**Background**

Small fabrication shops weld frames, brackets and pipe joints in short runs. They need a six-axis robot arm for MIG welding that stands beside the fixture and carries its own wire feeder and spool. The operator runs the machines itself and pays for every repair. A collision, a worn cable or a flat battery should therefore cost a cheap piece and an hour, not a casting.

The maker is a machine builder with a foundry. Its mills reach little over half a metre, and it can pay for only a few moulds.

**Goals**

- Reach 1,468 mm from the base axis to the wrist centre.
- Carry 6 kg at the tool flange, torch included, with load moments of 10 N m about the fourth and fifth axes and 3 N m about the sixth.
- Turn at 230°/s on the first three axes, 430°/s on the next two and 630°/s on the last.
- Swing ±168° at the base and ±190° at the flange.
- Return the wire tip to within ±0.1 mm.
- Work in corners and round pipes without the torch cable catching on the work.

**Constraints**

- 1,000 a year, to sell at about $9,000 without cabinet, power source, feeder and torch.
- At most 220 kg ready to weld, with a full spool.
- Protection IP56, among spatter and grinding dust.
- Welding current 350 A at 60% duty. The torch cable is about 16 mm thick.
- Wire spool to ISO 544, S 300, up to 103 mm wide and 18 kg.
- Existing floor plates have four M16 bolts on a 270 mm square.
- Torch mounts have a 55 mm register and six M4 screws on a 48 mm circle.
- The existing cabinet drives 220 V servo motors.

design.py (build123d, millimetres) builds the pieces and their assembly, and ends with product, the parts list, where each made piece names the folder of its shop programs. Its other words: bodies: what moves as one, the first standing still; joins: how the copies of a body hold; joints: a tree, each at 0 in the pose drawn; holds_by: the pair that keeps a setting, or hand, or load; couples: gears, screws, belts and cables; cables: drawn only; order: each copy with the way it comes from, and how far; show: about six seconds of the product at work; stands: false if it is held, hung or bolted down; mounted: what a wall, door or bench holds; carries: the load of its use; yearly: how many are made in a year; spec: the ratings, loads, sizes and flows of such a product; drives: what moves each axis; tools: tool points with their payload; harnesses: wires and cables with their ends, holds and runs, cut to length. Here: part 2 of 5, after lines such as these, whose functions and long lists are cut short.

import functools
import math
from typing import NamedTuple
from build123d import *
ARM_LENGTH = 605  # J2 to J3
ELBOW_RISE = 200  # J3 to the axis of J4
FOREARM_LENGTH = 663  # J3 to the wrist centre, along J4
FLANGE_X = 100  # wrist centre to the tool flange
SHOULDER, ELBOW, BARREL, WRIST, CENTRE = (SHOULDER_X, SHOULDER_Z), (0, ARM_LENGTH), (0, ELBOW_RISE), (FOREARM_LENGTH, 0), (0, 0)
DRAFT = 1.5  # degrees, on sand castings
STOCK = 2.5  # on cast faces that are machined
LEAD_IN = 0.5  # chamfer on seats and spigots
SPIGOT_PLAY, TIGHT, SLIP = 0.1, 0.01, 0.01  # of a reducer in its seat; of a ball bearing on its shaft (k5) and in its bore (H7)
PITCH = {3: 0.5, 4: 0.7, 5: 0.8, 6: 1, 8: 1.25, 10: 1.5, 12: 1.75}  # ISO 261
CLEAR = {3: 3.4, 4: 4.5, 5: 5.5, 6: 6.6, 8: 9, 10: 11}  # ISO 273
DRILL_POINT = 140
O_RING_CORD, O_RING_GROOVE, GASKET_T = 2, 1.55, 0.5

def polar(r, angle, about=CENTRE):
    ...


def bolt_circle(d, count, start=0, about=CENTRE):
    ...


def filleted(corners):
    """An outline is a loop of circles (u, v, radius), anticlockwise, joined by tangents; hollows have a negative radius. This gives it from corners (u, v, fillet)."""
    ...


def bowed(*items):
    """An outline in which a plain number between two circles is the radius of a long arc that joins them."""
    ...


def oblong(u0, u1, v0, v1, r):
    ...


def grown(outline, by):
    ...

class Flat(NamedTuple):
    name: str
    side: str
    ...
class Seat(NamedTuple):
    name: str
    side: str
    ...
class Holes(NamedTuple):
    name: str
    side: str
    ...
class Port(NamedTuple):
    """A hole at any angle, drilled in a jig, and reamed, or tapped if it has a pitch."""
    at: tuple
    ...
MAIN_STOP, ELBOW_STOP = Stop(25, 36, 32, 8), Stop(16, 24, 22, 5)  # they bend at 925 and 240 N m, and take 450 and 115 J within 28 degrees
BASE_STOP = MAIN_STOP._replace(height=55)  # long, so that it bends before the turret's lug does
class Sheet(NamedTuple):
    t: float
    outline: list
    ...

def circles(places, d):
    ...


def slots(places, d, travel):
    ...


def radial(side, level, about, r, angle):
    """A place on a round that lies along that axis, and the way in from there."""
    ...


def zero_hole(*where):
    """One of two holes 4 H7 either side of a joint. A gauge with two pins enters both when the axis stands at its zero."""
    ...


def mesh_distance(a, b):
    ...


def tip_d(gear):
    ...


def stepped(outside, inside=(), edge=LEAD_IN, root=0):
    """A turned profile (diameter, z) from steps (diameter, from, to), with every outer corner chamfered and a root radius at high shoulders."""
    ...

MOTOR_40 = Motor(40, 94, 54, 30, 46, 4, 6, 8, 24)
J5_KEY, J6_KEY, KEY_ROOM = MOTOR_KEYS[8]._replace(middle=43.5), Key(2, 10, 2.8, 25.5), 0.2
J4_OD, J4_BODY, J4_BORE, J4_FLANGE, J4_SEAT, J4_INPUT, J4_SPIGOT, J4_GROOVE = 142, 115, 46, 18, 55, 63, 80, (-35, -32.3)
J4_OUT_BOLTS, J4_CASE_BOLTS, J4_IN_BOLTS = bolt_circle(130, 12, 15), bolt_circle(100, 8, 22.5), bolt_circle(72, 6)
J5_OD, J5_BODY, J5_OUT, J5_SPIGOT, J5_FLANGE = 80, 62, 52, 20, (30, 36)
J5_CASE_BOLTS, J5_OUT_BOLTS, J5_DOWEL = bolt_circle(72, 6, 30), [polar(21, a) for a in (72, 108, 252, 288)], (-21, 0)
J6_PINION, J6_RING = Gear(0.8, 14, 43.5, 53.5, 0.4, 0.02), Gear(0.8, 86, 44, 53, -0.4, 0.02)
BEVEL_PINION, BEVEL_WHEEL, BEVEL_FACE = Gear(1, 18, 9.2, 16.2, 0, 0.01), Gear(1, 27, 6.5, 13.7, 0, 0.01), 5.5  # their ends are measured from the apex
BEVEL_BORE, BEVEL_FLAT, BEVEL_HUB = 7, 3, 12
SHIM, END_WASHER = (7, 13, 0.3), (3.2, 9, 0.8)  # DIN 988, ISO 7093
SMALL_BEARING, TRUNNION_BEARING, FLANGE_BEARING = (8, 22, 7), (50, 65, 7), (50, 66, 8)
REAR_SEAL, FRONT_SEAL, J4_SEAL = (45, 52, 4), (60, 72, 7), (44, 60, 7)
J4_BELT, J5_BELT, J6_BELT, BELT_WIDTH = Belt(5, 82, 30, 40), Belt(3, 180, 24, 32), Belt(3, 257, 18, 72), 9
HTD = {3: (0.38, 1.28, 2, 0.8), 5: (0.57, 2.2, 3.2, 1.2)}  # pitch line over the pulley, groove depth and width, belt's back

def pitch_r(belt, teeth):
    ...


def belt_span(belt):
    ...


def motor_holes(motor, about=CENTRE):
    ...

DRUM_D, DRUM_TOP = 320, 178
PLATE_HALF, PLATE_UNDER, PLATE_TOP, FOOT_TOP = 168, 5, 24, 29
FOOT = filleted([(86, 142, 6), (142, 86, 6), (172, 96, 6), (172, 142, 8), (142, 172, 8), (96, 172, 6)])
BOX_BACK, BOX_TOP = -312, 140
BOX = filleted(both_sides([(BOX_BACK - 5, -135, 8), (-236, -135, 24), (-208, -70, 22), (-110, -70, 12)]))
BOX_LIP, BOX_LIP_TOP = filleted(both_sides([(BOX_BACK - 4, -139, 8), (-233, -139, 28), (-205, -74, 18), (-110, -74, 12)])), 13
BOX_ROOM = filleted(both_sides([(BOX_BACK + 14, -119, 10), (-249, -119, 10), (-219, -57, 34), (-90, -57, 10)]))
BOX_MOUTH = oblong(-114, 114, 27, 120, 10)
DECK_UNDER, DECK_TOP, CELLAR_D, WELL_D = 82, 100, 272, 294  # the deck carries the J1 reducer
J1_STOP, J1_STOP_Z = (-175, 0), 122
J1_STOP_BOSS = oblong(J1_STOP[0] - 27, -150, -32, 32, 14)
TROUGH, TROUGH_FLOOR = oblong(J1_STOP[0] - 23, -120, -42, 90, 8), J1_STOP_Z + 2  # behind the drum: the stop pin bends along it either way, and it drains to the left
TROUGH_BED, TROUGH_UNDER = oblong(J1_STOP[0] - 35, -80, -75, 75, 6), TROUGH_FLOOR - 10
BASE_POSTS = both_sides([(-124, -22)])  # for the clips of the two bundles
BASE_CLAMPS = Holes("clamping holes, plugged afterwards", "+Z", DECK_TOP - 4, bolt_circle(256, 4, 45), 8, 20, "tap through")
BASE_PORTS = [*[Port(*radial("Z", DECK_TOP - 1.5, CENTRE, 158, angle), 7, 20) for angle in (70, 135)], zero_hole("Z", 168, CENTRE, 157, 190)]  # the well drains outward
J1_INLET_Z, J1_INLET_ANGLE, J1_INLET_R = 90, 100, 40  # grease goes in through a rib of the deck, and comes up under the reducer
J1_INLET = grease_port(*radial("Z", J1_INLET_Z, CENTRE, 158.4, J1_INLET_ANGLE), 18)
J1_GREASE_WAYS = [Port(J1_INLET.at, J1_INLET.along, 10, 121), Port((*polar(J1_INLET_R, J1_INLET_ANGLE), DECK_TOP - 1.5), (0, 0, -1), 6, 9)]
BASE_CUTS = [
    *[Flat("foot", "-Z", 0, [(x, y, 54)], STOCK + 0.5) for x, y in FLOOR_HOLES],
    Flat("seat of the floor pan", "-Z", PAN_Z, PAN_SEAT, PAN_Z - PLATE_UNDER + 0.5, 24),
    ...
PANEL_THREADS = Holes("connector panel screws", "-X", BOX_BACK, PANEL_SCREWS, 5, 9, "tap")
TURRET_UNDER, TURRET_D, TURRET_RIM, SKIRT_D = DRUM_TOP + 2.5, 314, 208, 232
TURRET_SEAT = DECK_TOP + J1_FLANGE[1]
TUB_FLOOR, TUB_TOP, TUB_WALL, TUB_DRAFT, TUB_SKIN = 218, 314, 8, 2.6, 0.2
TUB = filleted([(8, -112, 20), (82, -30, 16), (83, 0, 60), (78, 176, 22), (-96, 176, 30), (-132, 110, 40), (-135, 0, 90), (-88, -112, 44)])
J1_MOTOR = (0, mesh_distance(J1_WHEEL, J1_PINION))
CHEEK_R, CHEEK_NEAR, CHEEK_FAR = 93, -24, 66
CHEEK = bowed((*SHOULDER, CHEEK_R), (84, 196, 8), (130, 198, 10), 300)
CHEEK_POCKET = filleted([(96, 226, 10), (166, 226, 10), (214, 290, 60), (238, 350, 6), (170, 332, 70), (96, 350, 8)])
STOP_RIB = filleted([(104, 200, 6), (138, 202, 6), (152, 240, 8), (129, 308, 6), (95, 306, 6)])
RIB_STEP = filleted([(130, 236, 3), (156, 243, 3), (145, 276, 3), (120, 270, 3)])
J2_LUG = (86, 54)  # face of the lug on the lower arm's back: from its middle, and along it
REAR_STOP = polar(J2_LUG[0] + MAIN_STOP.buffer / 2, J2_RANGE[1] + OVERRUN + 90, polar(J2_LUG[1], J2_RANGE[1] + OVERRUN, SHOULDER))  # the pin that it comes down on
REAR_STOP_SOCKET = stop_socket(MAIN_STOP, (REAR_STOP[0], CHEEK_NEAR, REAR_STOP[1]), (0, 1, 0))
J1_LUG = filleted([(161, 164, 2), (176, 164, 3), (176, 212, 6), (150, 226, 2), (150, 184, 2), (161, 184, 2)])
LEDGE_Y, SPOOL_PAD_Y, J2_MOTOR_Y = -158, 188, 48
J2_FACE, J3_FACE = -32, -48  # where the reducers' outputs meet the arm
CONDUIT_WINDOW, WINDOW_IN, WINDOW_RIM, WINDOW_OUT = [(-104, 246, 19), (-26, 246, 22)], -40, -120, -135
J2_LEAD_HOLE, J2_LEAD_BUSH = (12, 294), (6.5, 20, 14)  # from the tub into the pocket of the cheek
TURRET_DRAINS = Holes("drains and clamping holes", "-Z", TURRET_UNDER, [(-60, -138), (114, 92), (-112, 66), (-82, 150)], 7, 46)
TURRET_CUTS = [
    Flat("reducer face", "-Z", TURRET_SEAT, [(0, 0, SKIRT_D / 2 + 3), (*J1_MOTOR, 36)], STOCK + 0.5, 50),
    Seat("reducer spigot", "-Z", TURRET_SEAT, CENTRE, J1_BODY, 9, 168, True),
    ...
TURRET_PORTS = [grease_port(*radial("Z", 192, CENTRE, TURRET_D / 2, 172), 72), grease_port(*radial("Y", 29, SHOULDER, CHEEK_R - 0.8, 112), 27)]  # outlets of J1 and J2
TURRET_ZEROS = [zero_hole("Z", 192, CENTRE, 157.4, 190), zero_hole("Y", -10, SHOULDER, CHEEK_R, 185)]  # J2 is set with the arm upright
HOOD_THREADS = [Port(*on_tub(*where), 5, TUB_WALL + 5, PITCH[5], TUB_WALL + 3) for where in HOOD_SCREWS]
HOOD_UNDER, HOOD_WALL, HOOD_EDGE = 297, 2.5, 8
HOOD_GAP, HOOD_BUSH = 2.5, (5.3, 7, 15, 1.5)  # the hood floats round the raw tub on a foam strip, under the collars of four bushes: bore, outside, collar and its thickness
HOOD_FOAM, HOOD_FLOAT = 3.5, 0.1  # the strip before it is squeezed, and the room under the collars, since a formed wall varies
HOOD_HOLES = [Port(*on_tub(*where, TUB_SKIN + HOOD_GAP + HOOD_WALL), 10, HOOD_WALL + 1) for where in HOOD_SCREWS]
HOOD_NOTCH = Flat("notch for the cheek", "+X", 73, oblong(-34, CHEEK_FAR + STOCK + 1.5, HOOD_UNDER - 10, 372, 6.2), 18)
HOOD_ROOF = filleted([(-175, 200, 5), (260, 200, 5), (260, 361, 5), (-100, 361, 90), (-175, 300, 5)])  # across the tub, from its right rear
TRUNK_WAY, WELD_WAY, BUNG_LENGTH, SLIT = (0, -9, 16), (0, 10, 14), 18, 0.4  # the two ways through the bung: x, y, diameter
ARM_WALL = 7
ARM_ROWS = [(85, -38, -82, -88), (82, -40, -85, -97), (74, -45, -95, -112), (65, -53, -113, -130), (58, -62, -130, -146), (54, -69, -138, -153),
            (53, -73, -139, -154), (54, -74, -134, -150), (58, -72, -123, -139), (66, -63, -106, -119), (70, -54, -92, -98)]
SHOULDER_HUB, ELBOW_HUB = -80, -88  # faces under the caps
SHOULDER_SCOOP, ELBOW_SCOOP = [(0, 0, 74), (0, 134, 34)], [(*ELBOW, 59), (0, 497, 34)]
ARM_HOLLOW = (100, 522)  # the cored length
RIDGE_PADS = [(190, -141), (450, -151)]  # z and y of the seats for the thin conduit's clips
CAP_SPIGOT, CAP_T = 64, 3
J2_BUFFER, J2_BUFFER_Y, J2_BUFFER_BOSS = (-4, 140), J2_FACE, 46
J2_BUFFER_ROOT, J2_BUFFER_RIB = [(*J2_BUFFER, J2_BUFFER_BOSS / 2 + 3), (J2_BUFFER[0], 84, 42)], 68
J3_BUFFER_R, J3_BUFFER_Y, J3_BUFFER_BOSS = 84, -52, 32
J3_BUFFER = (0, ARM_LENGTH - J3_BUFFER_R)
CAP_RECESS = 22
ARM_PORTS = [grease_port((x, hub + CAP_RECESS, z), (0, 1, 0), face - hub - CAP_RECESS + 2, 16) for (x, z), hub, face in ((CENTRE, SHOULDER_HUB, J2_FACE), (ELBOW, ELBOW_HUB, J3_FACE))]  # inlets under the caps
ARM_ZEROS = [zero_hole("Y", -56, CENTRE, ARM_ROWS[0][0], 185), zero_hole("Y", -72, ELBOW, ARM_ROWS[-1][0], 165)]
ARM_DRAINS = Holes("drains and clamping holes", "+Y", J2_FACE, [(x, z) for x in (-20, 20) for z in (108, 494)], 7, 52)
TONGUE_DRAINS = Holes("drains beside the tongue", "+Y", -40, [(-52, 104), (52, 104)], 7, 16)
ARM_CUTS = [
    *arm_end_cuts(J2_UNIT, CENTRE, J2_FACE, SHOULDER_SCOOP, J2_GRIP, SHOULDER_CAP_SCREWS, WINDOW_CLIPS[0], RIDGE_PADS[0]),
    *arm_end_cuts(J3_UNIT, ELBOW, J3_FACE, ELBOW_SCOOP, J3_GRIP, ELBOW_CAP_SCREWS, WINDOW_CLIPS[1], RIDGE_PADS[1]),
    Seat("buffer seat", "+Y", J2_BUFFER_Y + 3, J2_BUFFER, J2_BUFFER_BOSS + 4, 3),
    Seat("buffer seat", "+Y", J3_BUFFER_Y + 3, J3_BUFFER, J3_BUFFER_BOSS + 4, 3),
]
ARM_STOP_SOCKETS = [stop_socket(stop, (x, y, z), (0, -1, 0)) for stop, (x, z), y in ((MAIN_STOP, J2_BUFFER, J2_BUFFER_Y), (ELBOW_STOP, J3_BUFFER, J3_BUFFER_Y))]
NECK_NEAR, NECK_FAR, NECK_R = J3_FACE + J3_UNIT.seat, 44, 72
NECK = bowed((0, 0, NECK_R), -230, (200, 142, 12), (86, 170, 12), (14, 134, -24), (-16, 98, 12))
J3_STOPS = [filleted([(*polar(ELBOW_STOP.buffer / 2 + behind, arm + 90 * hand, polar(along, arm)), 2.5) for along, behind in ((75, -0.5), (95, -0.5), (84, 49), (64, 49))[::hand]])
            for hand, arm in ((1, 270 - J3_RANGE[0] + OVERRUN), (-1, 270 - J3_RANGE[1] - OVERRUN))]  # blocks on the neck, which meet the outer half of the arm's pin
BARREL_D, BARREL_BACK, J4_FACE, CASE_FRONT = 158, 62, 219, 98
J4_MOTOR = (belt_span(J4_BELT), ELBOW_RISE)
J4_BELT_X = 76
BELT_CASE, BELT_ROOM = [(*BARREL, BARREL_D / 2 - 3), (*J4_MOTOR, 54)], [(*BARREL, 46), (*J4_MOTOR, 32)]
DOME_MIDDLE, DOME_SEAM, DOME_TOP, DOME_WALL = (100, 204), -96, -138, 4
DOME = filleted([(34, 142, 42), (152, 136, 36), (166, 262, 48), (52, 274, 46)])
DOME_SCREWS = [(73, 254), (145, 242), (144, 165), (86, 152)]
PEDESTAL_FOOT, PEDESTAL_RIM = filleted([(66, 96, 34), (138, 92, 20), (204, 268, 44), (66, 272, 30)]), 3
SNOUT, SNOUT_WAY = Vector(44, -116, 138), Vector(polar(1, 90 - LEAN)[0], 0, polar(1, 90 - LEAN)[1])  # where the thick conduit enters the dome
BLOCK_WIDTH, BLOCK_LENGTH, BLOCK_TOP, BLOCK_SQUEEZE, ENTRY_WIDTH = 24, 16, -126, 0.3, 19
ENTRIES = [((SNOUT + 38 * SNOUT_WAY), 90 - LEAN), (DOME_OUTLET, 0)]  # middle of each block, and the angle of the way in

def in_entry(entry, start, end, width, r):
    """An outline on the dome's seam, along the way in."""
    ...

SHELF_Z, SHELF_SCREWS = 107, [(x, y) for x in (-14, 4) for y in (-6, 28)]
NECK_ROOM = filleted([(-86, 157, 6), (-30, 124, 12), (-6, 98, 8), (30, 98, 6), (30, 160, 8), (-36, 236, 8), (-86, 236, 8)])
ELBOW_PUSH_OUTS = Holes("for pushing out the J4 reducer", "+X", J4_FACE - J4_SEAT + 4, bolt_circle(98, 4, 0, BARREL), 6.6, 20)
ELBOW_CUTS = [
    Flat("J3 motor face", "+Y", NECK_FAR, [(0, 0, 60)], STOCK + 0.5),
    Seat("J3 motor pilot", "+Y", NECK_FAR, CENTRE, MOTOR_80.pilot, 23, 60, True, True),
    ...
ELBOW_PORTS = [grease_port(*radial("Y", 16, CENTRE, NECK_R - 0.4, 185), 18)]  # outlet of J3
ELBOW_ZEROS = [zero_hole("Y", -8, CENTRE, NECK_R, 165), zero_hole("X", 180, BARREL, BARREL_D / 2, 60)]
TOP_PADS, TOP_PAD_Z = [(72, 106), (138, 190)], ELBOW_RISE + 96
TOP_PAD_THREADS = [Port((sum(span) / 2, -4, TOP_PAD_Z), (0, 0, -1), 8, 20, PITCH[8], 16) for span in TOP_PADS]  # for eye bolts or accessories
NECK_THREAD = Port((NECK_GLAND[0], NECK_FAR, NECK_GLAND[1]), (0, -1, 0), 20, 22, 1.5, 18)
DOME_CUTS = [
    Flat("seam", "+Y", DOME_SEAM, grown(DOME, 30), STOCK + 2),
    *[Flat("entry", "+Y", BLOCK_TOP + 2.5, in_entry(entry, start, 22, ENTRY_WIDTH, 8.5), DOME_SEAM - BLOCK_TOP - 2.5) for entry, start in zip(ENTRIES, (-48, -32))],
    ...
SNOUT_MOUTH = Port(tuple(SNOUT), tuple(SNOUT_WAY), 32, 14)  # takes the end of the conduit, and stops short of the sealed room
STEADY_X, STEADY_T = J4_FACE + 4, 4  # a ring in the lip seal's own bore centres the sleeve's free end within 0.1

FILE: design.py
def pulley_d(belt, teeth):
    return round(2 * (pitch_r(belt, teeth) - HTD[belt.pitch][0]), 2)


J4_PULLEY_END = J4_FACE - J4_INPUT - J4_BELT_X + 5.5
J4_PULLEY = stepped([(49.96, -2, 0), (80, 0, 5), (54, 5, J4_PULLEY_END - 11), (pulley_d(J4_BELT, J4_BELT.follower), J4_PULLEY_END - 11, J4_PULLEY_END)], [(J4_BORE, -2, J4_PULLEY_END)], 0.4)
J4_PULLEY_CUTS = [Holes("screws", "-Z", 0, J4_IN_BOLTS, CLEAR[3], 6)]
FEEDER_SCREWS, INSULATOR_SCREWS = [(x, y) for x in (-195, -125) for y in (-4, 46)], [(x, 21) for x in (-216, -104)]
FEEDER_BRACKET = Sheet(4, filleted([(-226, -118, 4), (12, -118, 4), (12, 14, 4), (-98, 14, 1.5), (-98, 72, 4), (-226, 72, 4)]),  # drawn upside down
                       [hole for places, d in ((SHELF_SCREWS, CLEAR[6]), (FEEDER_SCREWS, 10), (INSULATOR_SCREWS, CLEAR[5])) for hole in circles([(x, -y) for x, y in places], d)], (22, -68), 6)
INSULATOR_AT, INSULATOR_SIZE, INSULATOR_T = (-160, 21), (128, 70), 12
INSULATOR_THREADS = Holes("feeder and bracket screws", "+Z", INSULATOR_T, FEEDER_SCREWS + INSULATOR_SCREWS, 5, INSULATOR_T, "tap through")
FEEDER_FOOT = SHELF_Z + FEEDER_BRACKET.t + INSULATOR_T - ELBOW_RISE
FEEDER_INLET, FEEDER_OUTLET, FEED_ROLL, FEED_ROLL_D = -232, -50, (-165, -20.6), 40

# ---------------------------------------------------------------- forearm
FORK_R, FORK_OUT, SIDE_TOP, SIDE_FLOOR, SIDE_RIM = 53, 76, 96, 66, 12
FORK_LEFT, FORK_RIGHT, FORK_ROOT = 53, -59, 530  # inner faces, and where the fork begins
SIDE = bowed((*WRIST, FORK_R), 1000, (288, 70, 18), (292, -16, 20), -560)
# The round root runs out under the arch, and the torch cable's tunnel opens through it: x, half width, bottom, top.
ROOT_ROWS = [(J4_FACE - STOCK, 74.5, -74.5, 74.5), (250, 73, -73, 76), (290, 72, -63, 78), (335, 71, -48, 78), (385, 69, -30, 78), (440, 64, -4, 76)]
TUNNEL_ROWS = [(240, 32, -36, 28), (272, 44, -86, 26), (340, 50, -104, 24), (440, 50, -104, 24), (570, 48, -104, 34)]
MOTOR_ROOM = filleted([(284, 31, 8), (500, 34, 8), (500, 78, 8), (400, 87, 200), (284, 81, 8)])
LEAD_AT, LEAD_SLOPE, LEAD_BUSH = Vector(262, 0, 28), 28, (7.5, 20, 14)  # where the wrist's leads enter the motor room
LEAD_UP = Vector(polar(1, LEAD_SLOPE)[0], 0, polar(1, LEAD_SLOPE)[1])
AT_LEAD, LEAD_PORT = Location(Plane(LEAD_AT, z_dir=LEAD_UP)), Port(tuple(LEAD_AT), tuple(LEAD_UP), LEAD_BUSH[1], 40)
TUNNEL_FLOOR = oblong(405, 526, -40, -10, 5)  # carries the torch cable
FOREARM_LUGS = [(436, 0, 101), (519, 40, 92)]  # x, y and top of the two pads on its back
WRIST_MOTOR_Z, BELT_Y = 56, 84
J5_MOTOR, J6_MOTOR = ((FOREARM_LENGTH - math.sqrt(belt_span(belt) ** 2 - WRIST_MOTOR_Z**2), WRIST_MOTOR_Z) for belt in (J5_BELT, J6_BELT))
WRIST_PLATE_SCREWS = [(-42, -12), (-42, 12), (32, 0)]
WRIST_PLATE = Sheet(4, oblong(-51, 41, -21, 21, 5), [[(0, 0, MOTOR_40.pilot / 2 + 0.1)], *slots(WRIST_PLATE_SCREWS, CLEAR[4], 3)],
                    tapped=(Holes("motor screws", "+Z", 4, motor_holes(MOTOR_40), 4, 4, "tap through"),))


def on_rim(circle, x):
    """A cover screw on the top or bottom arc of the forearm's side, and the angle that points outward there."""
    u, v, r = circle
    angle = math.copysign(math.degrees(math.acos((x - u) / (r - SIDE_RIM / 2))), r)
    return polar(r - SIDE_RIM / 2, angle, (u, v)), angle


RIM_SCREWS = [*[on_rim(SIDE[1], x) for x in (397, 524, 635)], *[on_rim(SIDE[4], x) for x in (405, 530, 612)],
              *[(polar(SIDE[k][2] - SIDE_RIM / 2, angle, SIDE[k]), angle) for k, angle in ((0, -10), (2, 135), (3, 245))]]
SIDE_SCREWS, COVER_GRIP = [at for at, _ in RIM_SCREWS], 7.5
SIDE_GASKET = Sheet(GASKET_T, SIDE, [grown(SIDE, -SIDE_RIM), *circles(SIDE_SCREWS, CLEAR[4])])


def side_cuts(side, hand, motor, recess):
    return [
        Flat("cover face", side, hand * FORK_OUT, grown(SIDE, 8), STOCK + 0.5, 26),
        Holes("cover screws", side, hand * FORK_OUT, SIDE_SCREWS, 4, 9.5, "tap"),
        Flat("motor plate face", side, hand * SIDE_FLOOR, oblong(motor[0] - 55, motor[0] + 45, motor[1] - 22, motor[1] + 22, 6.5), FORK_OUT - SIDE_FLOOR),
        Seat("wrist recess", side, hand * FORK_OUT, WRIST, J5_OD + 5, FORK_OUT - recess, 50),
        Holes("motor plate screws", side, hand * SIDE_FLOOR, [(motor[0] + u, motor[1] + v) for u, v in WRIST_PLATE_SCREWS], 4, 10, "tap"),
    ]


FOREARM_CUTS = [
    *side_cuts("+Y", 1, J5_MOTOR, SIDE_FLOOR),
    Seat("J5 reducer seat", "+Y", SIDE_FLOOR, WRIST, J5_BODY, 15, 50, True, True),
    Holes("J5 reducer screws", "+Y", SIDE_FLOOR, [(FOREARM_LENGTH + u, v) for u, v in J5_CASE_BOLTS], 3, 7, "tap"),
    *side_cuts("-Y", -1, J6_MOTOR, SIDE_FLOOR + 0.5),
    Seat("trunnion bearing", "-Y", -SIDE_FLOOR - 0.5, WRIST, TRUNNION_BEARING[1] + SLIP, 10, 50, True),  # right through: the outer ring floats
    Flat("root face", "-X", J4_FACE, [(0, 0, 80)], STOCK + 0.5),
    Seat("J4 spigot", "-X", J4_FACE, CENTRE, J4_SPIGOT, 4, 48, True),
    Seat("J4 lip seal and steady ring", "-X", STEADY_X, CENTRE, J4_SEAL[1], STEADY_T + J4_SEAL[2], 48, True),
    Holes("J4 bolts", "-X", J4_FACE, J4_OUT_BOLTS, 5, 13, "tap"),
]
FOREARM_ZEROS = [zero_hole("X", 228, CENTRE, 74, 60), zero_hole("Y", 60, WRIST, FORK_R + 0.4, 270)]


def side_cover_cuts(hand):
    inner, outer = ("-Y", "+Y")[::hand]
    return [
        Flat("rim", inner, hand * FORK_OUT, grown(SIDE, 8), STOCK + 0.5, 26),
        *[Flat("screw notch", outer, hand * (FORK_OUT + COVER_GRIP), [(*at, 4.2), (*polar(8, angle, at), 4.2)], 13) for at, angle in RIM_SCREWS],
        Holes("screws", outer, hand * (FORK_OUT + COVER_GRIP), SIDE_SCREWS, CLEAR[4], 9),
    ]


# ---------------------------------------------------------------- wrist and torch
WRIST_D, WRIST_BACK, WRIST_SEAM, NOSE_END, RING_END, WRIST_BORE = 100, 30, 56, 80, 92, 40
J6_SHAFT = (-mesh_distance(J6_RING, J6_PINION), 0)  # the offset shaft
EAR_R, EAR_RIGHT, EAR_LEFT, EAR_INSIDE = 30, -57, SIDE_FLOOR - J5_FLANGE[0], 24
NOSE_SCREWS, TOOL_SCREWS, SENSOR_SCREWS = bolt_circle(83, 6, 30), bolt_circle(48, 6), bolt_circle(72, 4, 45)
TOOL_DOWEL = polar(24, 90)
TRUNNION_SCREWS, TRUNNION_PILOT = bolt_circle(42, 4, 45), 26
OFFSET_BEARINGS, BEVEL_BEARINGS, FLANGE_BEARING_X = (14, 34), (0.5, 13), 61
PRELOAD = 0.02  # the small angular contact bearings stand back to back, and each spacer is so much shorter than the shoulder between their outer rings: about 130 N
GEAR_CAVITY, CAVITY_FLOOR, END_CAP_D = 72, 43, 30
BUSH_D, BUSH_THROW, BUSH_FLAT, MESH_SCREW_X = 25, 0.2, 10, 26  # two screws rock the bush by its flat, 15 degrees for 0.05 of centre distance, and lock it
MESH_LAND, MESH_LAND_Z = oblong(MESH_SCREW_X - 12, MESH_SCREW_X + 3.5, J6_SHAFT[0] - 9, J6_SHAFT[0] + 9, 2), 31.7  # cast flat on which their drill starts square
BUSH_END, TRUNNION_END = OFFSET_BEARINGS[1] + SMALL_BEARING[2], BEVEL_BEARINGS[1] + SMALL_BEARING[2]
WRIST_CUTS = [
    Flat("nose face", "+X", WRIST_SEAM, [(-3, 0, 67)], 5.5),
    Seat("gear cavity", "+X", WRIST_SEAM, CENTRE, GEAR_CAVITY, WRIST_SEAM - CAVITY_FLOOR, 38, True),
    Seat("rear seal", "+X", CAVITY_FLOOR, CENTRE, REAR_SEAL[1], REAR_SEAL[2], 38, True),
    Seat("cable bore", "+X", CAVITY_FLOOR - REAR_SEAL[2], CENTRE, 47, 14, 38),
    Seat("pinion pocket", "+X", WRIST_SEAM, J6_SHAFT, 15, 16),
    Holes("nose screws", "+X", WRIST_SEAM, NOSE_SCREWS, 4, 10, "tap"),
    Flat("inside of the left ear", "-X", 26, oblong(4, EAR_INSIDE, -48, 48, 8.5), 58),
    Seat("end cap", "-X", -EAR_R - 1, J6_SHAFT, END_CAP_D, 11, 0, True),
    Seat("bevel chamber", "-X", -20, J6_SHAFT, END_CAP_D - 1, 33),
    Seat("eccentric bush", "-X", 13, (J6_SHAFT[0], BUSH_THROW), BUSH_D, BUSH_END - 13, 0, True),
    Flat("trunnion face", "-Y", EAR_RIGHT, oblong(-42, 68, -42, 42, 26), 5.5),
    Seat("trunnion pilot", "-Y", EAR_RIGHT, CENTRE, TRUNNION_PILOT, 11, 0, True),
    Holes("trunnion screws", "-Y", EAR_RIGHT, TRUNNION_SCREWS, 3, 6, "tap"),
    Holes("driver ways to the J5 screws", "-Y", EAR_RIGHT, J5_OUT_BOLTS, 7.5, 39),
    Flat("J5 face", "+Y", EAR_LEFT, oblong(-40, 32, -46, 46, 11), 16),
    Seat("J5 spigot", "+Y", EAR_LEFT, CENTRE, J5_SPIGOT, 3, 0, True),
    Holes("J5 screws", "+Y", EAR_LEFT, J5_OUT_BOLTS, CLEAR[4], 13),
    Holes("J5 dowel", "+Y", EAR_LEFT, [J5_DOWEL], 4, 6, "ream"),
]
WRIST_PORTS = [*[Port(*radial("X", 49, CENTRE, WRIST_D / 2, a), 5, 17, PITCH[5], 8) for a in (0, 300)],
               *[Port(*radial("Y", J6_SHAFT[0], CENTRE, EAR_R, a), 5, 15, PITCH[5], 8) for a in (132, 228)]]  # grease fill and drain of the spur and the bevel gears
MESH_THREADS = [Port((MESH_SCREW_X, J6_SHAFT[0] + y, 34), (0, 0, -1), 5, 26, PITCH[5], 24) for y in (-4.5, 4.5)]
WRIST_ZEROS = [zero_hole("Y", 30, CENTRE, EAR_R, 270), zero_hole("X", 48, CENTRE, 49.7, 60)]
NOSE = stepped([(GEAR_CAVITY - 0.02, WRIST_SEAM - 2, WRIST_SEAM), (WRIST_D, WRIST_SEAM, NOSE_END)], [(61, WRIST_SEAM - 2, FLANGE_BEARING_X), (FLANGE_BEARING[1], FLANGE_BEARING_X, NOSE_END)])
NOSE_CUTS = [Holes("screws", "+Z", NOSE_END, NOSE_SCREWS, CLEAR[4], 25)]
CLAMP_GAP = 0.3  # the retainer stands off the nose, and the ring gear off the flange's step, so that each lands on its ring of the bearing
RETAINER_FACE, FLANGE_STEP = NOSE_END + CLAMP_GAP, FLANGE_BEARING_X + CLAMP_GAP
RETAINER = stepped([(65.95, 69, RETAINER_FACE), (94, RETAINER_FACE, RING_END)], [(61, 69, RING_END - FRONT_SEAL[2]), (FRONT_SEAL[1], RING_END - FRONT_SEAL[2], RING_END)])
RETAINER_CUTS = [Holes("screw heads", "+Z", RING_END, NOSE_SCREWS, 7.5, 4.5, "flat"), Holes("screws", "+Z", RING_END - 4.5, NOSE_SCREWS, CLEAR[4], 8.5)]
FLANGE = stepped([(REAR_SEAL[0], 35, 44), (48.05, 44, FLANGE_STEP), (50.01, FLANGE_STEP, 69), (55, 69, 72), (FRONT_SEAL[0], 72, FLANGE_X - 4), (54.96, FLANGE_X - 4, FLANGE_X)], [(WRIST_BORE, 35, FLANGE_X)], 0.4)
FLANGE_CUTS = [Holes("tool screws", "+Z", FLANGE_X, TOOL_SCREWS, 4, 10, "tap"), Holes("tool dowel", "+Z", FLANGE_X, [TOOL_DOWEL], 4, 5, "ream")]  # hollow-wrist tool pattern: register 55, six M4
RING_STEPS = ([(tip_d(J6_RING), J6_RING.start, J6_RING.end), (55, J6_RING.end, FLANGE_BEARING_X)], [(48, J6_RING.start, FLANGE_BEARING_X)])


def bearing_pair(places, start):
    """The bore for two small bearings, with a shoulder between their outer rings."""
    _, outside, width = SMALL_BEARING
    return [(outside + SLIP / 2, start, places[0] + width), (outside - 4, places[0] + width, places[1]), (outside + SLIP / 2, places[1], places[1] + width)]


JOURNAL, SHAFT_SHORT = SMALL_BEARING[0] + TIGHT / 2, 0.3  # each shaft ends short of its washer, so that the screw clamps hub, inner rings and spacer
SHAFT_START = BEVEL_WHEEL.start + SHAFT_SHORT
SHAFT_STEPS = ([(BEVEL_BORE - 0.02, SHAFT_START, OFFSET_BEARINGS[0] + SHAFT_SHORT), (JOURNAL, OFFSET_BEARINGS[0] + SHAFT_SHORT, BUSH_END),
                (9.8, BUSH_END, J6_PINION.start), (tip_d(J6_PINION), J6_PINION.start, J6_PINION.end)],)
SHAFT_CUTS = [Holes("end screw", "-Z", SHAFT_START, [CENTRE], 3, 6, "tap"), Flat("driving flat", "+X", BEVEL_FLAT, oblong(-8, 8, 0, BEVEL_WHEEL.end, 3.2), 1)]
BUSH_BLANK = stepped([(BUSH_D + 0.5, OFFSET_BEARINGS[0], BUSH_END)], bearing_pair(OFFSET_BEARINGS, OFFSET_BEARINGS[0]))
BUSH_CUTS = [Flat("flat for the mesh screws", "+Y", BUSH_FLAT, oblong(-14, 14, MESH_SCREW_X - 3, MESH_SCREW_X + 3, 2.3), 3)]
TRUNNION_SEAT, TRUNNION_EDGE = 3, 0.4
TRUNNION_STEPS = [(TRUNNION_PILOT - 0.02, -2, 0), (49.95, 0, TRUNNION_SEAT), (TRUNNION_BEARING[0] + TIGHT, TRUNNION_SEAT, 10), (54, 10, 16), (30, 16, TRUNNION_END)], bearing_pair(BEVEL_BEARINGS, -2)
TRUNNION = stepped(*TRUNNION_STEPS, TRUNNION_EDGE)
TRUNNION_CUTS = [Holes("screw heads", "+Z", 16, TRUNNION_SCREWS, 6, 5, "flat"), Holes("screws", "+Z", 11, TRUNNION_SCREWS, CLEAR[3], 12)]
PINION_TOE, PINION_BACK, J6_HUB_END = EAR_RIGHT - J6_SHAFT[0] + BEVEL_PINION.start, EAR_RIGHT - J6_SHAFT[0] + BEVEL_PINION.end, 31
BEVEL_SHAFT = stepped([(BEVEL_BORE - 0.02, PINION_TOE + SHAFT_SHORT, PINION_BACK + SHIM[2]), (BEVEL_HUB, PINION_BACK + SHIM[2], BEVEL_BEARINGS[0]),
                       (JOURNAL, BEVEL_BEARINGS[0], TRUNNION_END - SHAFT_SHORT), (7.98, TRUNNION_END - SHAFT_SHORT, J6_HUB_END - SHAFT_SHORT)], edge=0.3)
BEVEL_SHAFT_CUTS = [Flat("driving flat", "+X", BEVEL_FLAT, oblong(-8, 8, -14, PINION_BACK, 3.2), 1),
                    Flat("keyseat", "+X", J6_KEY.floor, [(0, z, J6_KEY.width / 2) for z in (J6_KEY.middle - (J6_KEY.length - J6_KEY.width) / 2, J6_HUB_END + 1)], 1.5),
                    Holes("pinion screw", "-Z", PINION_TOE + SHAFT_SHORT, [CENTRE], 3, 6, "tap"), Holes("pulley screw", "+Z", J6_HUB_END - SHAFT_SHORT, [CENTRE], 3, 6, "tap")]
ADAPTER_END, SENSOR_D, SENSOR_SHOULDER, SENSOR_END = 110, 86, 150, 226
CREEPAGE = 5  # the adapter is the torch's insulating flange: its two rings of screws share no metal, and the torch stands off the inner heads
ADAPTER = stepped([(SENSOR_D, RING_END + 1, ADAPTER_END - 2), (59.95, ADAPTER_END - 2, ADAPTER_END)], [(62, RING_END + 1, FLANGE_X - 3), (55, FLANGE_X - 3, FLANGE_X), (38, FLANGE_X, ADAPTER_END)], 0.4)
ADAPTER_CUTS = [Holes("screw heads", "+Z", ADAPTER_END, TOOL_SCREWS, 7.5, 5, "flat"), Holes("flange screws", "+Z", ADAPTER_END - 5, TOOL_SCREWS, CLEAR[4], 6),
                Holes("dowel", "+Z", ADAPTER_END, [TOOL_DOWEL], 4.1, 11), Holes("sensor screws", "+Z", ADAPTER_END - 2, SENSOR_SCREWS, 4, 9, "tap")]
ADAPTER_ZERO = zero_hole("Z", 101, CENTRE, SENSOR_D / 2, 60)
SENSOR_SCREW_X, TORCH_SOCKET = 145, 180
NECK_D, NECK_BEND, NECK_ANGLE, NOZZLE_D = 18, 354, 33, 22
COLLAR, NOZZLE_END = (42, 66), 140  # from the neck's bend


# ================================================================ features
def spot(side, level, place=CENTRE):
    u, v = place[:2]
    return Vector({"X": (level, u, v), "Y": (u, level, v), "Z": (u, v, level)}[side[-1]])


def way(side):
    return spot(side, -1 if side[0] == "-" else 1)


def on(side, level, place=CENTRE, turn=0):
    """A place on a face, with z pointing out to that side."""
    return Location(Plane(spot(side, level, place), spot(side, 0, polar(1, turn)), way(side)))

def arcs(outline):
    """Start, middle and end of each arc of an outline."""
    normals = [math.degrees(math.atan2(b[1] - a[1], b[0] - a[0]) - math.acos((a[2] - b[2]) / math.dist(a[:2], b[:2]))) for a, b in zip(outline, outline[1:] + outline[:1])]
    found = []
    for k, (u, v, r) in enumerate(outline):
        sweep = (normals[k] - normals[k - 1]) % math.copysign(360, r)
        found.append([polar(r, normals[k - 1] + sweep * part, (u, v)) for part in (0, 0.5, 1)])
    return found


def sketch(side, level, outline):
    if len(outline) == 1:
        return Face(Wire.make_circle(outline[0][2], Plane(on(side, level, outline[0], 200))))
    bows = [[spot(side, level, p) for p in bow] for bow in arcs(outline)]
    return Face(Wire([edge for a, b in zip(bows, bows[1:] + bows[:1]) for edge in (Edge.make_three_point_arc(*a), Edge.make_line(a[2], b[0]))]))


def pad(side, start, end, outline, draft=0, edge=0):
    """An outline extruded from start to end, narrowing by the draft, with a rounded far edge."""
    along = spot(side, math.copysign(1, end - start))
    face = sketch(side, start, outline)
    with BuildPart() as part:
        extrude(face if face.normal_at().dot(along) > 0 else -face, amount=abs(end - start), taper=draft)
        if edge:
            fillet(part.faces().sort_by(Axis((0, 0, 0), along))[-1].edges(), edge)
    return part.part


def parted(side, ends, outline, edges=(0, 0), parting=0, draft=DRAFT):
    """A pad with draft to both sides of the mould's parting."""
    return pad(side, parting, ends[0], outline, draft, edges[0]) + pad(side, parting, ends[1], outline, draft, edges[1])


def turned(profile, side="+Z", at=CENTRE):
    """A body of revolution through (diameter, level) or (diameter, level, fillet)."""
    with BuildPart() as part:
        with BuildSketch(Plane.XZ) as half:
            Polygon(*[(p[0] / 2, p[1]) for p in profile], align=None)
            for d, level, r in (p for p in profile if len(p) == 3):
                fillet(half.vertices().sort_by_distance((d / 2, level, 0))[0], r)
        revolve(axis=Axis.Z)
    return part.part.moved(on(side, 0, at, 200))


def rod(side, start, end, at, d):
    return Solid.make_cylinder(d / 2, abs(end - start), Plane(on("+" + side[-1], min(start, end), at)))


def blend(part, body, r):
    """Joins a body to the part with a fillet in the corner between them."""
    whole = part.part + body
    add(whole.fillet(r, new_edges(part.part, body, combined=whole)), mode=Mode.REPLACE)


def drill_depth(holes):
    return holes.depth + (3 * PITCH[holes.d] if holes.kind == "tap" else 1.5 if holes.kind == "ream" else 0)


def drill_size(holes):
    return round(holes.d - PITCH[holes.d], 1) if "tap" in holes.kind else round(holes.d - 0.2, 1) if holes.kind == "ream" else holes.d


def removed(feature):
    """The metal that a machined feature takes away."""
    if isinstance(feature, Flat):
        return [Solid.extrude(sketch(feature.side, feature.level, feature.outline), way(feature.side) * feature.height)]
    d, depth = feature.d, feature.depth
    if isinstance(feature, Port):
        core, thread = round(d - feature.pitch, 1), feature.thread or depth
        below = [(core, depth), (core, thread)] if feature.pitch else []
        return [turned([(0, -2), (d, -2), (d, thread), *below[::-1], (0, depth + 0.3 * core)]).moved(Location(Plane(feature.at, z_dir=feature.along)))]
    if isinstance(feature, Seat):
        mouth = [(d, -LEAD_IN), (d + 2 * LEAD_IN, 0)] if feature.fit else [(d, 0)]
        return [turned([(0, 0), (0, -depth), (d, -depth), *mouth]).moved(on(feature.side, feature.level, feature.at))]
    core, deep = drill_size(feature), drill_depth(feature)
    point = 0 if feature.kind in ("flat", "tap through") else core / 2 / math.tan(math.radians(DRILL_POINT / 2))
    below = [(core, -deep), (core, -depth)] if deep > depth else []
    hole = turned([(0, 0), (0, -deep - point), *below, (d, -depth), (d, 0)])
    return [hole.moved(on(feature.side, feature.level, place)) for place in feature.places]


def machine(features):
    for kind in (Flat, Seat, Holes, Port):
        if cuts := [cut for feature in features if isinstance(feature, kind) for cut in removed(feature)]:
            add(cuts, mode=Mode.SUBTRACT, clean=kind in (Flat, Seat))


def tooth_outline(gear, z, scale=1):
    """Involute teeth of 20 degrees, the first one on +x."""
    m, count, pressure = gear.module, gear.teeth, math.radians(20)
    base, root, tip = m * count / 2 * math.cos(pressure), tip_d(gear) / 2 - 2.25 * m, tip_d(gear) / 2
    involute = lambda a: math.tan(a) - a
    half = lambda r: math.degrees((math.pi / 2 + 2 * gear.shift * math.tan(pressure) - gear.backlash) / count + involute(pressure) - involute(math.acos(min(base / r, 1))))
    point = lambda r, angle: (*polar(r * scale, angle), z)
    low, edges = max(base, root), []
    radii = (low, (2 * low + tip) / 3, tip)
    for k in range(count):
        middle = 360 * k / count
        for hand in (-1, 1):
            edges.append(Edge.make_three_point_arc(*[point(r, middle + hand * half(r)) for r in radii]))
            if low > root:
                edges.append(Edge.make_line(point(root, middle + hand * half(low)), point(low, middle + hand * half(low))))
        edges.append(Edge.make_line(point(tip, middle - half(tip)), point(tip, middle + half(tip))))
        edges.append(Edge.make_line(point(root, middle + half(low)), point(root, middle + 360 / count - half(low))))
    return Wire(edges)


def cut_teeth(gear):
    gaps = Face(Wire.make_circle(tip_d(gear) / 2 + 1, Plane.XY.offset(gear.start)), [tooth_outline(gear, gear.start)])
    extrude(gaps, amount=gear.end - gear.start, dir=(0, 0, 1), mode=Mode.SUBTRACT)


def meshing(driver, follower, toward):
    """Where a follower stands, and how it is turned, to mesh with a driver at the origin."""
    return Pos(*polar(mesh_distance(driver, follower), toward)) * Rot(0, 0, toward + 180 + (180 + toward * driver.teeth) / follower.teeth)


def cut_keyway(width, reach, start, end):
    with Locations((0, 0, start)):
        Box(reach, width, end - start, align=(Align.MIN, Align.CENTER, Align.MIN), mode=Mode.SUBTRACT)


def cut_hexagon(across, top, depth):
    with BuildSketch(Plane.XY.offset(top)) as socket:
        RegularPolygon(across / 2, 6, major_radius=False)
    extrude(socket.sketch, amount=-depth, mode=Mode.SUBTRACT)


def k_factor(sheet):
    return 0.38 if sheet.radius <= sheet.t else 0.43


def bend_allowance(sheet):
    return math.pi / 2 * (sheet.radius + k_factor(sheet) * sheet.t)


def fold_up(flat, sheet, line):
    out, zone = math.copysign(1, line), bend_allowance(sheet)
    root, beyond = (Plane((0, line + out * zone * part_of, 0), z_dir=(0, out, 0)) for part_of in (-0.5, 0.5))
    hinge = Axis(root.origin + (0, 0, sheet.t + sheet.radius), (out, 0, 0))
    flange = flat.split(beyond).translate((0, -out * zone, 0)).rotate(hinge, 90)
    for face in flat.split(root).faces().filter_by(root).group_by(Axis(root.origin, root.z_dir))[0]:
        flange += Solid.revolve(face, 90, hinge)
    return flat.split(root, Keep.BOTTOM) + flange


def folded(sheet):
    """A blank cut from sheet, with its flanges folded up and its lips down."""
    blank = Face(sketch("Z", 0, sheet.outline).outer_wire(), [sketch("Z", 0, hole).outer_wire() for hole in sheet.holes])
    over = Axis((0, 0, sheet.t / 2), (1, 1, 0))
    with BuildPart() as part:
        extrude(blank, amount=sheet.t, dir=(0, 0, 1))
        if sheet.broken:
            chamfer([edge for face in part.faces().filter_by(Plane.XY) for edge in face.outer_wire().edges()], sheet.broken)
        machine(sheet.tapped)
        for line in sheet.bends:
            add(fold_up(part.part, sheet, line), mode=Mode.REPLACE)
        for line in sheet.lips:
            add(fold_up(part.part.rotate(over, 180), sheet, line).rotate(over, 180), mode=Mode.REPLACE)
    return part.part


# ================================================================ castings: the body with its stock, the room that the cores leave, then the machining
@functools.cache
def base_body():
    with BuildPart() as base:
        add(pad("Z", PLATE_UNDER, DRUM_TOP + STOCK, [(0, 0, DRUM_D / 2)], 1.1))
        blend(base, pad("Z", PLATE_UNDER, BOX_TOP, BOX, 1.1, 5) - pad("Z", BOX_TOP + 6, TROUGH_FLOOR, TROUGH, DRAFT, 5), 4)
        add(pad("Z", PLATE_UNDER, BOX_LIP_TOP, BOX_LIP, 3, 2))
        add(pad("Z", PLATE_UNDER, PLATE_TOP, oblong(-PLATE_HALF, PLATE_HALF, -PLATE_HALF, PLATE_HALF, 60), DRAFT, 2))
        add(turned([(0, 10), (DRUM_D + 11, 10), (DRUM_D + 10, PLATE_TOP - 0.5), (DRUM_D + 0.5, PLATE_TOP + 1.5, 5), (DRUM_D - 3, PLATE_TOP + 10), (0, PLATE_TOP + 10)]))
        foot = parted("Z", (-STOCK, FOOT_TOP), FOOT, (0, 3), PLATE_UNDER)
        with PolarLocations(0, 4):
            add(foot)
    return base.part


def base_room():
    deck, top = DECK_UNDER - STOCK, DECK_TOP + 3 + STOCK
    with BuildPart() as room:
        add(turned([(0, -20), (CELLAR_D, -20), (CELLAR_D, 24), (WELL_D + 2, 34, 10), (WELL_D + 2, deck, 8), (48, deck), (48, top), (196, top), (216, top - 11, 10),
                    (WELL_D, top - 11, 8), (WELL_D, DRUM_TOP + 25), (0, DRUM_TOP + 25)]))
        add(pad("Z", -20, BOX_TOP - 10, BOX_ROOM, 0, 6) - rod("Z", deck - 1, BOX_TOP, CENTRE, DRUM_D - 4) - pad("Z", BOX_TOP, TROUGH_UNDER, TROUGH_BED, 3, 4))
        add(pad("X", BOX_BACK + 20, BOX_BACK - 25, BOX_MOUTH))
        add(pad("Z", TROUGH_UNDER, J1_STOP_Z - BASE_STOP.sunk - 12, J1_STOP_BOSS, 3, 4), mode=Mode.SUBTRACT)
        rib = [(*polar(r, J1_INLET_ANGLE), 12) for r in (90, WELL_D / 2)]
        add([pad("Z", top - 13, top - 3, outline, 5, 2) for outline in (rib, *circles(BASE_POSTS, 20))], mode=Mode.SUBTRACT)  # over the grease way and the posts' threads
    return room.part


def make_base():
    with BuildPart() as base:
        add(base_body())
        add(base_room(), mode=Mode.SUBTRACT)
        machine([*BASE_CUTS, BASE_CLAMPS, PANEL_THREADS, *BASE_PORTS, J1_INLET, *J1_GREASE_WAYS])
    return base.part


def tub(bottom, top, grow=0):
    return pad("Z", bottom, top, grown(TUB, grow + (TUB_TOP - bottom) * math.tan(math.radians(TUB_DRAFT))), TUB_DRAFT)


def cheek():
    with BuildPart() as upright:
        add(parted("Y", (CHEEK_NEAR, CHEEK_FAR + STOCK), CHEEK, (5, 3)))
        blend(upright, pad("Y", CHEEK_NEAR + 4, -60, STOP_RIB, 2, 4), 5)
        add(pad("Y", CHEEK_NEAR + 4, -62, RIB_STEP, 1.1, 1.5))
        add(pad("Y", CHEEK_FAR + 5, -10, CHEEK_POCKET, DRAFT, 3), mode=Mode.SUBTRACT)
        add(pad("Y", -14, 28, [(*REAR_STOP, 23)], DRAFT, 3))  # boss behind the rear stop
    return upright.part


@functools.cache
def turret_body():
    with BuildPart() as turret:
        add(rod("Z", TURRET_UNDER, TURRET_RIM, CENTRE, 2 * TURRET_D))
        blend(turret, tub(TURRET_UNDER + 2, TUB_TOP), 18)
        add(pad("Z", TURRET_UNDER, TUB_TOP, [(0, 0, TURRET_D / 2 + 0.6)], 1.2), mode=Mode.INTERSECT)
        blend(turret, pad("Z", TURRET_UNDER + 1, TURRET_SEAT - STOCK, [(0, 0, SKIRT_D / 2), (*J1_MOTOR, 36)], DRAFT), 4)
        add([tub(TURRET_UNDER, TUB_TOP, TUB_SKIN), cheek()])
        add(parted("Y", (-16, 16), J1_LUG))
        add(pad("Y", 0, LEDGE_Y - STOCK, oblong(-144, 6, 184, 216, 8), DRAFT))  # for the conduit bracket
        add(pad("Y", 172, SPOOL_PAD_Y + STOCK, oblong(-46, 56, 196, 282, 10), 3))  # for the spool bracket
        add(pad("Y", -106, WINDOW_RIM, grown(CONDUIT_WINDOW[1:], 7), 3, 2))  # rim round the boot
    return turret.part


def turret_room():
    floor = TUB_FLOOR + STOCK
    with BuildPart() as room:
        add(tub(floor, TUB_TOP + 25, -TUB_WALL))
        fillet(room.faces().sort_by(Axis.Z)[0].edges(), 4)
        add(turned([(0, TURRET_SEAT - 25), (170, TURRET_SEAT - 25), (170, TURRET_SEAT + 43.5, 3), (64, TURRET_SEAT + 43.5), (64, floor + 5), (0, floor + 5)]))
        add(rod("Z", TUB_FLOOR - 52, floor + 5, J1_MOTOR, 48))
        add(pad("Y", WINDOW_IN, WINDOW_OUT, CONDUIT_WINDOW))
        add(rod("X", 60, 104, J2_LEAD_HOLE, J2_LEAD_BUSH[1]))
    return [room.part, turned([(0, CHEEK_NEAR - 25), (128, CHEEK_NEAR - 25), (128, 34, 3), (103, 34), (103, CHEEK_FAR + 25), (0, CHEEK_FAR + 25)], "+Y", SHOULDER)]


def make_turret():
    with BuildPart() as turret:
        add(turret_body())
        add(turret_room(), mode=Mode.SUBTRACT)
        machine([*TURRET_CUTS, TURRET_DRAINS, *TURRET_PORTS, *HOOD_THREADS, *TURRET_ZEROS, REAR_STOP_SOCKET])
    return turret.part


def arm_section(row, inset=0):
    half, inner, crease, ridge = row
    return grown(filleted([(0, ridge, 60), (half, crease, 11), (half, inner, 11), (0, inner + 3, 200), (-half, inner, 11), (-half, crease, 11)]), -inset)


def arm_loft(inset=0):
    return Solid.make_loft([sketch("Z", ARM_LENGTH * k / (len(ARM_ROWS) - 1), arm_section(row, inset)).outer_wire() for k, row in enumerate(ARM_ROWS)])


def arm_end(row, z, turn):
    """Half a turn of the last section closes the arm round a joint."""
    return Solid.revolve(sketch("Z", z, arm_section(row)).split(Plane.YZ), 180, Axis((0, 0, z), (0, turn, 0)))


@functools.cache
def arm_body():
    with BuildPart() as arm:
        add([arm_loft(), arm_end(ARM_ROWS[0], 0, 1), arm_end(ARM_ROWS[-1], ARM_LENGTH, -1)])
        bosses = [(CENTRE, 162, J2_FACE, -60, 3), (ELBOW, 130, J3_FACE, -80, 3), (J2_BUFFER, J2_BUFFER_BOSS, J2_BUFFER_Y, -56, 1), (J3_BUFFER, J3_BUFFER_BOSS, J3_BUFFER_Y, -74, 1)]
        add(pad("X", 0, -J2_LUG[0], oblong(-66, -37.5, J2_LUG[1] - 15, J2_LUG[1] + 15, 4), 1.1))
        add(parted("X", (-J2_BUFFER_RIB / 2, J2_BUFFER_RIB / 2), oblong(-52, J2_BUFFER_Y - 1, 66, J2_BUFFER[1], 4), (2, 2)))
        add([turned([(0, root), (d, root), (d, face + 1.5), (0, face + 1.5 + crown)], "+Y", at) for at, d, face, root, crown in bosses]
            + [parted("X", (-12, 28), oblong(y - STOCK, y + 24, z - 10, z + 10, 4), (2, 2)) for z, y in RIDGE_PADS]
            + [pad("X", 60, 75, [(-68, 135, 15)], 8, 1.5)])  # stop pad
    return arm.part


def arm_room():
    """The hollow, and the troughs that lead from the hub caps to its two windows."""
    hollow = (arm_loft(ARM_WALL) & pad("Z", *ARM_HOLLOW, [(0, -100, 150)]))
    hollow -= [pad("Y", J2_BUFFER_Y, SHOULDER_HUB + 5.5, J2_BUFFER_ROOT) + rod("Y", J2_BUFFER_Y, SHOULDER_HUB + 1.5, J2_BUFFER, J2_BUFFER_BOSS),
               rod("Y", J3_BUFFER_Y, ELBOW_HUB + 1.5, J3_BUFFER, J3_BUFFER_BOSS + 4)]
    return [hollow, *[pad("Y", -175, floor - STOCK, outline) + pad("Y", floor - 5, floor + CAP_RECESS, [(*outline[0][:2], CAP_SPIGOT / 2 - STOCK)], 3, 5)
                      for outline, floor in ((SHOULDER_SCOOP, SHOULDER_HUB), (ELBOW_SCOOP, ELBOW_HUB))]]


def make_lower_arm():
    with BuildPart() as arm:
        add(arm_body())
        add(arm_room(), mode=Mode.SUBTRACT)
        machine([*ARM_CUTS, ARM_DRAINS, TONGUE_DRAINS, *ARM_STOP_SOCKETS, *ARM_PORTS, *ARM_ZEROS])
    return arm.part


@functools.cache
def elbow_body():
    back, front = BARREL_BACK - STOCK, J4_FACE - 1 + STOCK
    neck = parted("Y", (NECK_NEAR - STOCK, NECK_FAR + STOCK), NECK, (6, 10))
    with BuildPart() as elbow:
        add(turned([(0, -60), (BARREL_D, -60), (BARREL_D, front + 30), (0, front + 30)], "+X", BARREL))
        blend(elbow, neck, 12)
        split(bisect_by=Plane.YZ.offset(back))
        split(bisect_by=Plane.YZ.offset(front), keep=Keep.BOTTOM)
        add(neck.split(Plane.YZ.offset(back), Keep.BOTTOM))
        add(pad("Y", NECK_FAR + 5, 2, filleted([(-4, 76, 5), (62, 46, 7), (92, 80, 7), (70, 110, 7), (24, 90, 30)]), 3, 2), mode=Mode.SUBTRACT)
        loft([sketch("Y", 0, PEDESTAL_FOOT), sketch("Y", DOME_SEAM + PEDESTAL_RIM, DOME)], ruled=True)
        add(pad("Y", DOME_SEAM + PEDESTAL_RIM, DOME_SEAM - STOCK, DOME, DRAFT))
        add(pad("X", back, CASE_FRONT + STOCK, BELT_CASE))
        add([parted("Y", (-24, 16), oblong(*span, ELBOW_RISE + 66, TOP_PAD_Z, 4), (2, 2)) for span in TOP_PADS])
        add([pad("Y", -14, J3_BUFFER_Y + ELBOW_STOP.height / 2, outline, DRAFT, 1) for outline in J3_STOPS])
    return elbow.part


def elbow_room():
    web = J4_FACE - J4_SEAT
    with BuildPart() as room:
        add(turned([(0, BARREL_BACK - 30), (122, BARREL_BACK - 30), (122, web - 12 - STOCK, 4), (80, web - 12 - STOCK), (80, web + STOCK), (109, web + STOCK),
                    (109, J4_FACE - 24), (140, J4_FACE - 24), (140, J4_FACE + 25), (0, J4_FACE + 25)], "+X", BARREL))
        add(pad("X", BARREL_BACK - 30, CASE_FRONT - 8, BELT_ROOM, 0, 2))
        add(rod("X", CASE_FRONT - 10, CASE_FRONT + 20, J4_MOTOR, 47))
        add(parted("X", (94, 132), NECK_ROOM, (4, 4), 112))
    return [room.part, turned([(0, NECK_NEAR - 25), (106, NECK_NEAR - 25), (106, 20, 3), (63, 20), (63, NECK_FAR + 25), (0, NECK_FAR + 25)], "+Y")]


def make_elbow_housing():
    with BuildPart() as elbow:
        add(elbow_body())
        add(elbow_room(), mode=Mode.SUBTRACT)
        machine([*ELBOW_CUTS, ELBOW_PUSH_OUTS, NECK_THREAD, *ELBOW_PORTS, *ELBOW_ZEROS, *TOP_PAD_THREADS])
    return elbow.part


def dome_body():
    with BuildPart() as dome:
        add(pad("Y", DOME_SEAM + STOCK, DOME_TOP, DOME, 4, 26))
        blend(dome, Solid.make_cone(19.7, 17.7, 60, Plane(SNOUT, z_dir=SNOUT_WAY)), 4)
    return dome.part


def dome_room():
    with BuildPart() as room:
        add(pad("Y", DOME_SEAM + STOCK, DOME_TOP + DOME_WALL, grown(DOME, -DOME_WALL), 4, 26 - DOME_WALL))
        for x, z in DOME_SCREWS:  # lugs that run out to the wall
            out = polar(16, math.degrees(math.atan2(z - DOME_MIDDLE[1], x - DOME_MIDDLE[0])), (x, z))
            add(pad("Y", DOME_TOP, DOME_SEAM + STOCK, [(x, z, 9.5), (*out, 16)], 2), mode=Mode.SUBTRACT)
        add([pad("Y", DOME_TOP, DOME_SEAM + STOCK, in_entry(entry, -32, 13, BLOCK_WIDTH + 10, 5), 1.1) for entry in ENTRIES], mode=Mode.SUBTRACT)
    return room.part


def make_junction_dome():
    with BuildPart() as dome:
        add(dome_body())
        add(dome_room(), mode=Mode.SUBTRACT)
        machine([*DOME_CUTS, SNOUT_MOUTH])
    return dome.part


def oval_loft(rows, full):
    """A body along x through ovals (x, half width, bottom, top); full is 0.71 for an ellipse."""
    ring = [(0, 1), (-full, full), (-1, 0), (-full, -full), (0, -1), (full, -full), (1, 0), (full, full)]
    ovals = [[Vector(x, half * u, (top + bottom + (top - bottom) * v) / 2) for u, v in ring] for x, half, bottom, top in rows]
    return Solid.make_loft([Wire([Edge.make_spline(points, periodic=True, parameters=list(range(9)))]) for points in ovals])


@functools.cache
def forearm_body():
    with BuildPart() as forearm:
        add(parted("Y", (-FORK_OUT - STOCK, FORK_OUT + STOCK), grown(SIDE, 2)))
        blend(forearm, oval_loft(ROOT_ROWS, 0.71), 8)
        add([parted("Y", (y - 12, y + 12), oblong(x - 9, x + 9, top - 14, top, 3), (1.5, 1.5), y) for x, y, top in FOREARM_LUGS])
        for hand in (-1, 1):  # belt channels
            add(pad("Y", hand * (FORK_OUT + 4), hand * (SIDE_FLOOR + STOCK), grown(SIDE, -SIDE_RIM), 3, 3), mode=Mode.SUBTRACT)
    return forearm.part


def forearm_windows():
    """Each motor goes in by a window in its own side, and is plugged by one in the other."""
    z0, z1 = WRIST_MOTOR_Z - 21.5, WRIST_MOTOR_Z + 21.5
    spans = [(1, J5_MOTOR[0] - 34, J5_MOTOR[0] + 24), (-1, J6_MOTOR[0] - 34, J6_MOTOR[0] + 24), (1, 292, 356), (-1, 398, 466)]
    return [(hand, oblong(x0, x1, z0, z1, 4)) for hand, x0, x1 in spans]


def forearm_room():
    with BuildPart() as room:
        add(rod("X", J4_FACE - 25, 250, CENTRE, 52))
        add(oval_loft(TUNNEL_ROWS, 0.74))
        add([pad("Y", -55, 55, TUNNEL_FLOOR), rod("Z", 0, 40, CENTRE, 30).moved(AT_LEAD)], mode=Mode.SUBTRACT)
        add(rod("Z", -30, 0, CENTRE, 27).moved(AT_LEAD))
        add(parted("Y", (8 - SIDE_FLOOR, SIDE_FLOOR - 8), MOTOR_ROOM, (2, 2), draft=0))
        add(pad("Z", -110, 110, oblong(FORK_ROOT, FOREARM_LENGTH + 100, FORK_RIGHT, FORK_LEFT, 26)))
        add(rod("Y", -FORK_OUT - 15, FORK_OUT + 15, WRIST, 54))
        add([pad("Y", hand * 50, hand * (FORK_OUT + 15), outline) for hand, outline in forearm_windows()])
    return room.part


def make_forearm():
    with BuildPart() as forearm:
        add(forearm_body())
        add(forearm_room(), mode=Mode.SUBTRACT)
        machine([*FOREARM_CUTS, LEAD_PORT, *FOREARM_ZEROS])
    return forearm.part


def side_cover_body(hand):
    return pad("Y", hand * (FORK_OUT - STOCK), hand * SIDE_TOP, SIDE, 5, 9)


def side_cover_room(hand):
    return pad("Y", hand * (FORK_OUT - STOCK), hand * (SIDE_TOP - 4), grown(SIDE, -SIDE_RIM + 1), 5, 3)


def side_cover(hand):
    with BuildPart() as cover:
        add(side_cover_body(hand))
        add(side_cover_room(hand), mode=Mode.SUBTRACT)
        machine(side_cover_cuts(hand))
    return cover.part


def make_left_cover():
    return side_cover(1)


def make_right_cover():
    return side_cover(-1)


def wrist_casting():
    front = WRIST_SEAM + STOCK
    with BuildPart() as wrist:
        add(pad("X", front, -EAR_R - 5, [(0, 0, WRIST_D / 2), (-52, 22, 10), (-52, -22, 10)], DRAFT))
        ears = [(0, 0, EAR_R), (WRIST_BACK - 6, -38, -6), (WRIST_BACK + 2, -70, 2), (70, -70, 2), (70, 70, 2), (WRIST_BACK + 2, 70, 2), (WRIST_BACK - 6, 38, -6)]
        add(pad("Y", -70, 70, ears), mode=Mode.INTERSECT)
        add(pad("Z", -60, 60, filleted([(-50, -21.5, 4), (WRIST_BACK, -WRIST_BORE / 2 - 0.5, 4), (WRIST_BACK, 20, 4), (-50, 22.5, 4)])), mode=Mode.SUBTRACT)  # the torch cable's way
        add(pad("Z", -60, 60, filleted([(-50, EAR_LEFT + 1.5, 4), (WRIST_BACK, EAR_LEFT + 4, 4), (WRIST_BACK, 70, 4), (-50, 70, 4)])), mode=Mode.SUBTRACT)
        add(pad("X", front, WRIST_BACK - 5, [(0, 0, 19.5)], 2), mode=Mode.SUBTRACT)
        add(pad("Z", MESH_LAND_Z, 60, MESH_LAND), mode=Mode.SUBTRACT)
    return wrist.part


def make_wrist_body():
    with BuildPart() as wrist:
        add(wrist_casting())
        machine([*WRIST_CUTS, *WRIST_PORTS, *MESH_THREADS, *WRIST_ZEROS])
    return wrist.part

# ================================================================ plastic covers
def hood_body(inset=0, under=HOOD_UNDER):
    with BuildPart() as hood:
        add(tub(under, 380, TUB_SKIN + HOOD_GAP + HOOD_WALL - inset))
        add(pad("Y", -300, 300, grown(HOOD_ROOF, -inset)).rotate(Axis.Z, 45), mode=Mode.INTERSECT)
        roof = hood.faces().filter_by(lambda face: face.normal_at().Z > 0.5)
        fillet([edge for edge in roof.edges() if roof.edges().count(edge) == 1], HOOD_EDGE - inset)
    return hood.part


def make_motor_hood():
    with BuildPart() as hood:
        add(hood_body())
        add(hood_body(HOOD_WALL), mode=Mode.SUBTRACT)
        machine([HOOD_NOTCH, *HOOD_HOLES])
    return hood.part


def make_hood_seal():
    """Foam strip between the hood's notch and the cheek."""
    with BuildPart() as strip:
        add(hood_body() & removed(HOOD_NOTCH)[0])
        add([hood_body(HOOD_WALL), pad("Y", CHEEK_NEAR, CHEEK_FAR + STOCK, CHEEK)], mode=Mode.SUBTRACT)
    return strip.part


def make_hood_gasket():
    """Foam strip round the tub, which the hood squeezes by three tenths."""
    with BuildPart() as strip:
        add(tub(HOOD_UNDER + 2, TUB_TOP, TUB_SKIN + HOOD_FOAM))
        add([tub(HOOD_UNDER, TUB_TOP, TUB_SKIN), pad("Y", CHEEK_NEAR, CHEEK_FAR + STOCK, grown(CHEEK, 8))], mode=Mode.SUBTRACT)
        machine([hole._replace(d=HOOD_BUSH[1], depth=HOOD_WALL + HOOD_GAP + 1) for hole in HOOD_HOLES])
    return strip.part


def cut_ways(ways, angles):
    """Ways for bundles along z, each slit open toward its angle, so that the piece goes round a finished harness."""
    for (x, y, d), angle in zip(ways, angles):
        with Locations(Pos(x, y) * Rot(0, 0, angle)):
            Cylinder(d / 2, 60, mode=Mode.SUBTRACT)
            Box(40, SLIT, 60, align=(Align.MIN, Align.CENTER, Align.CENTER), mode=Mode.SUBTRACT)
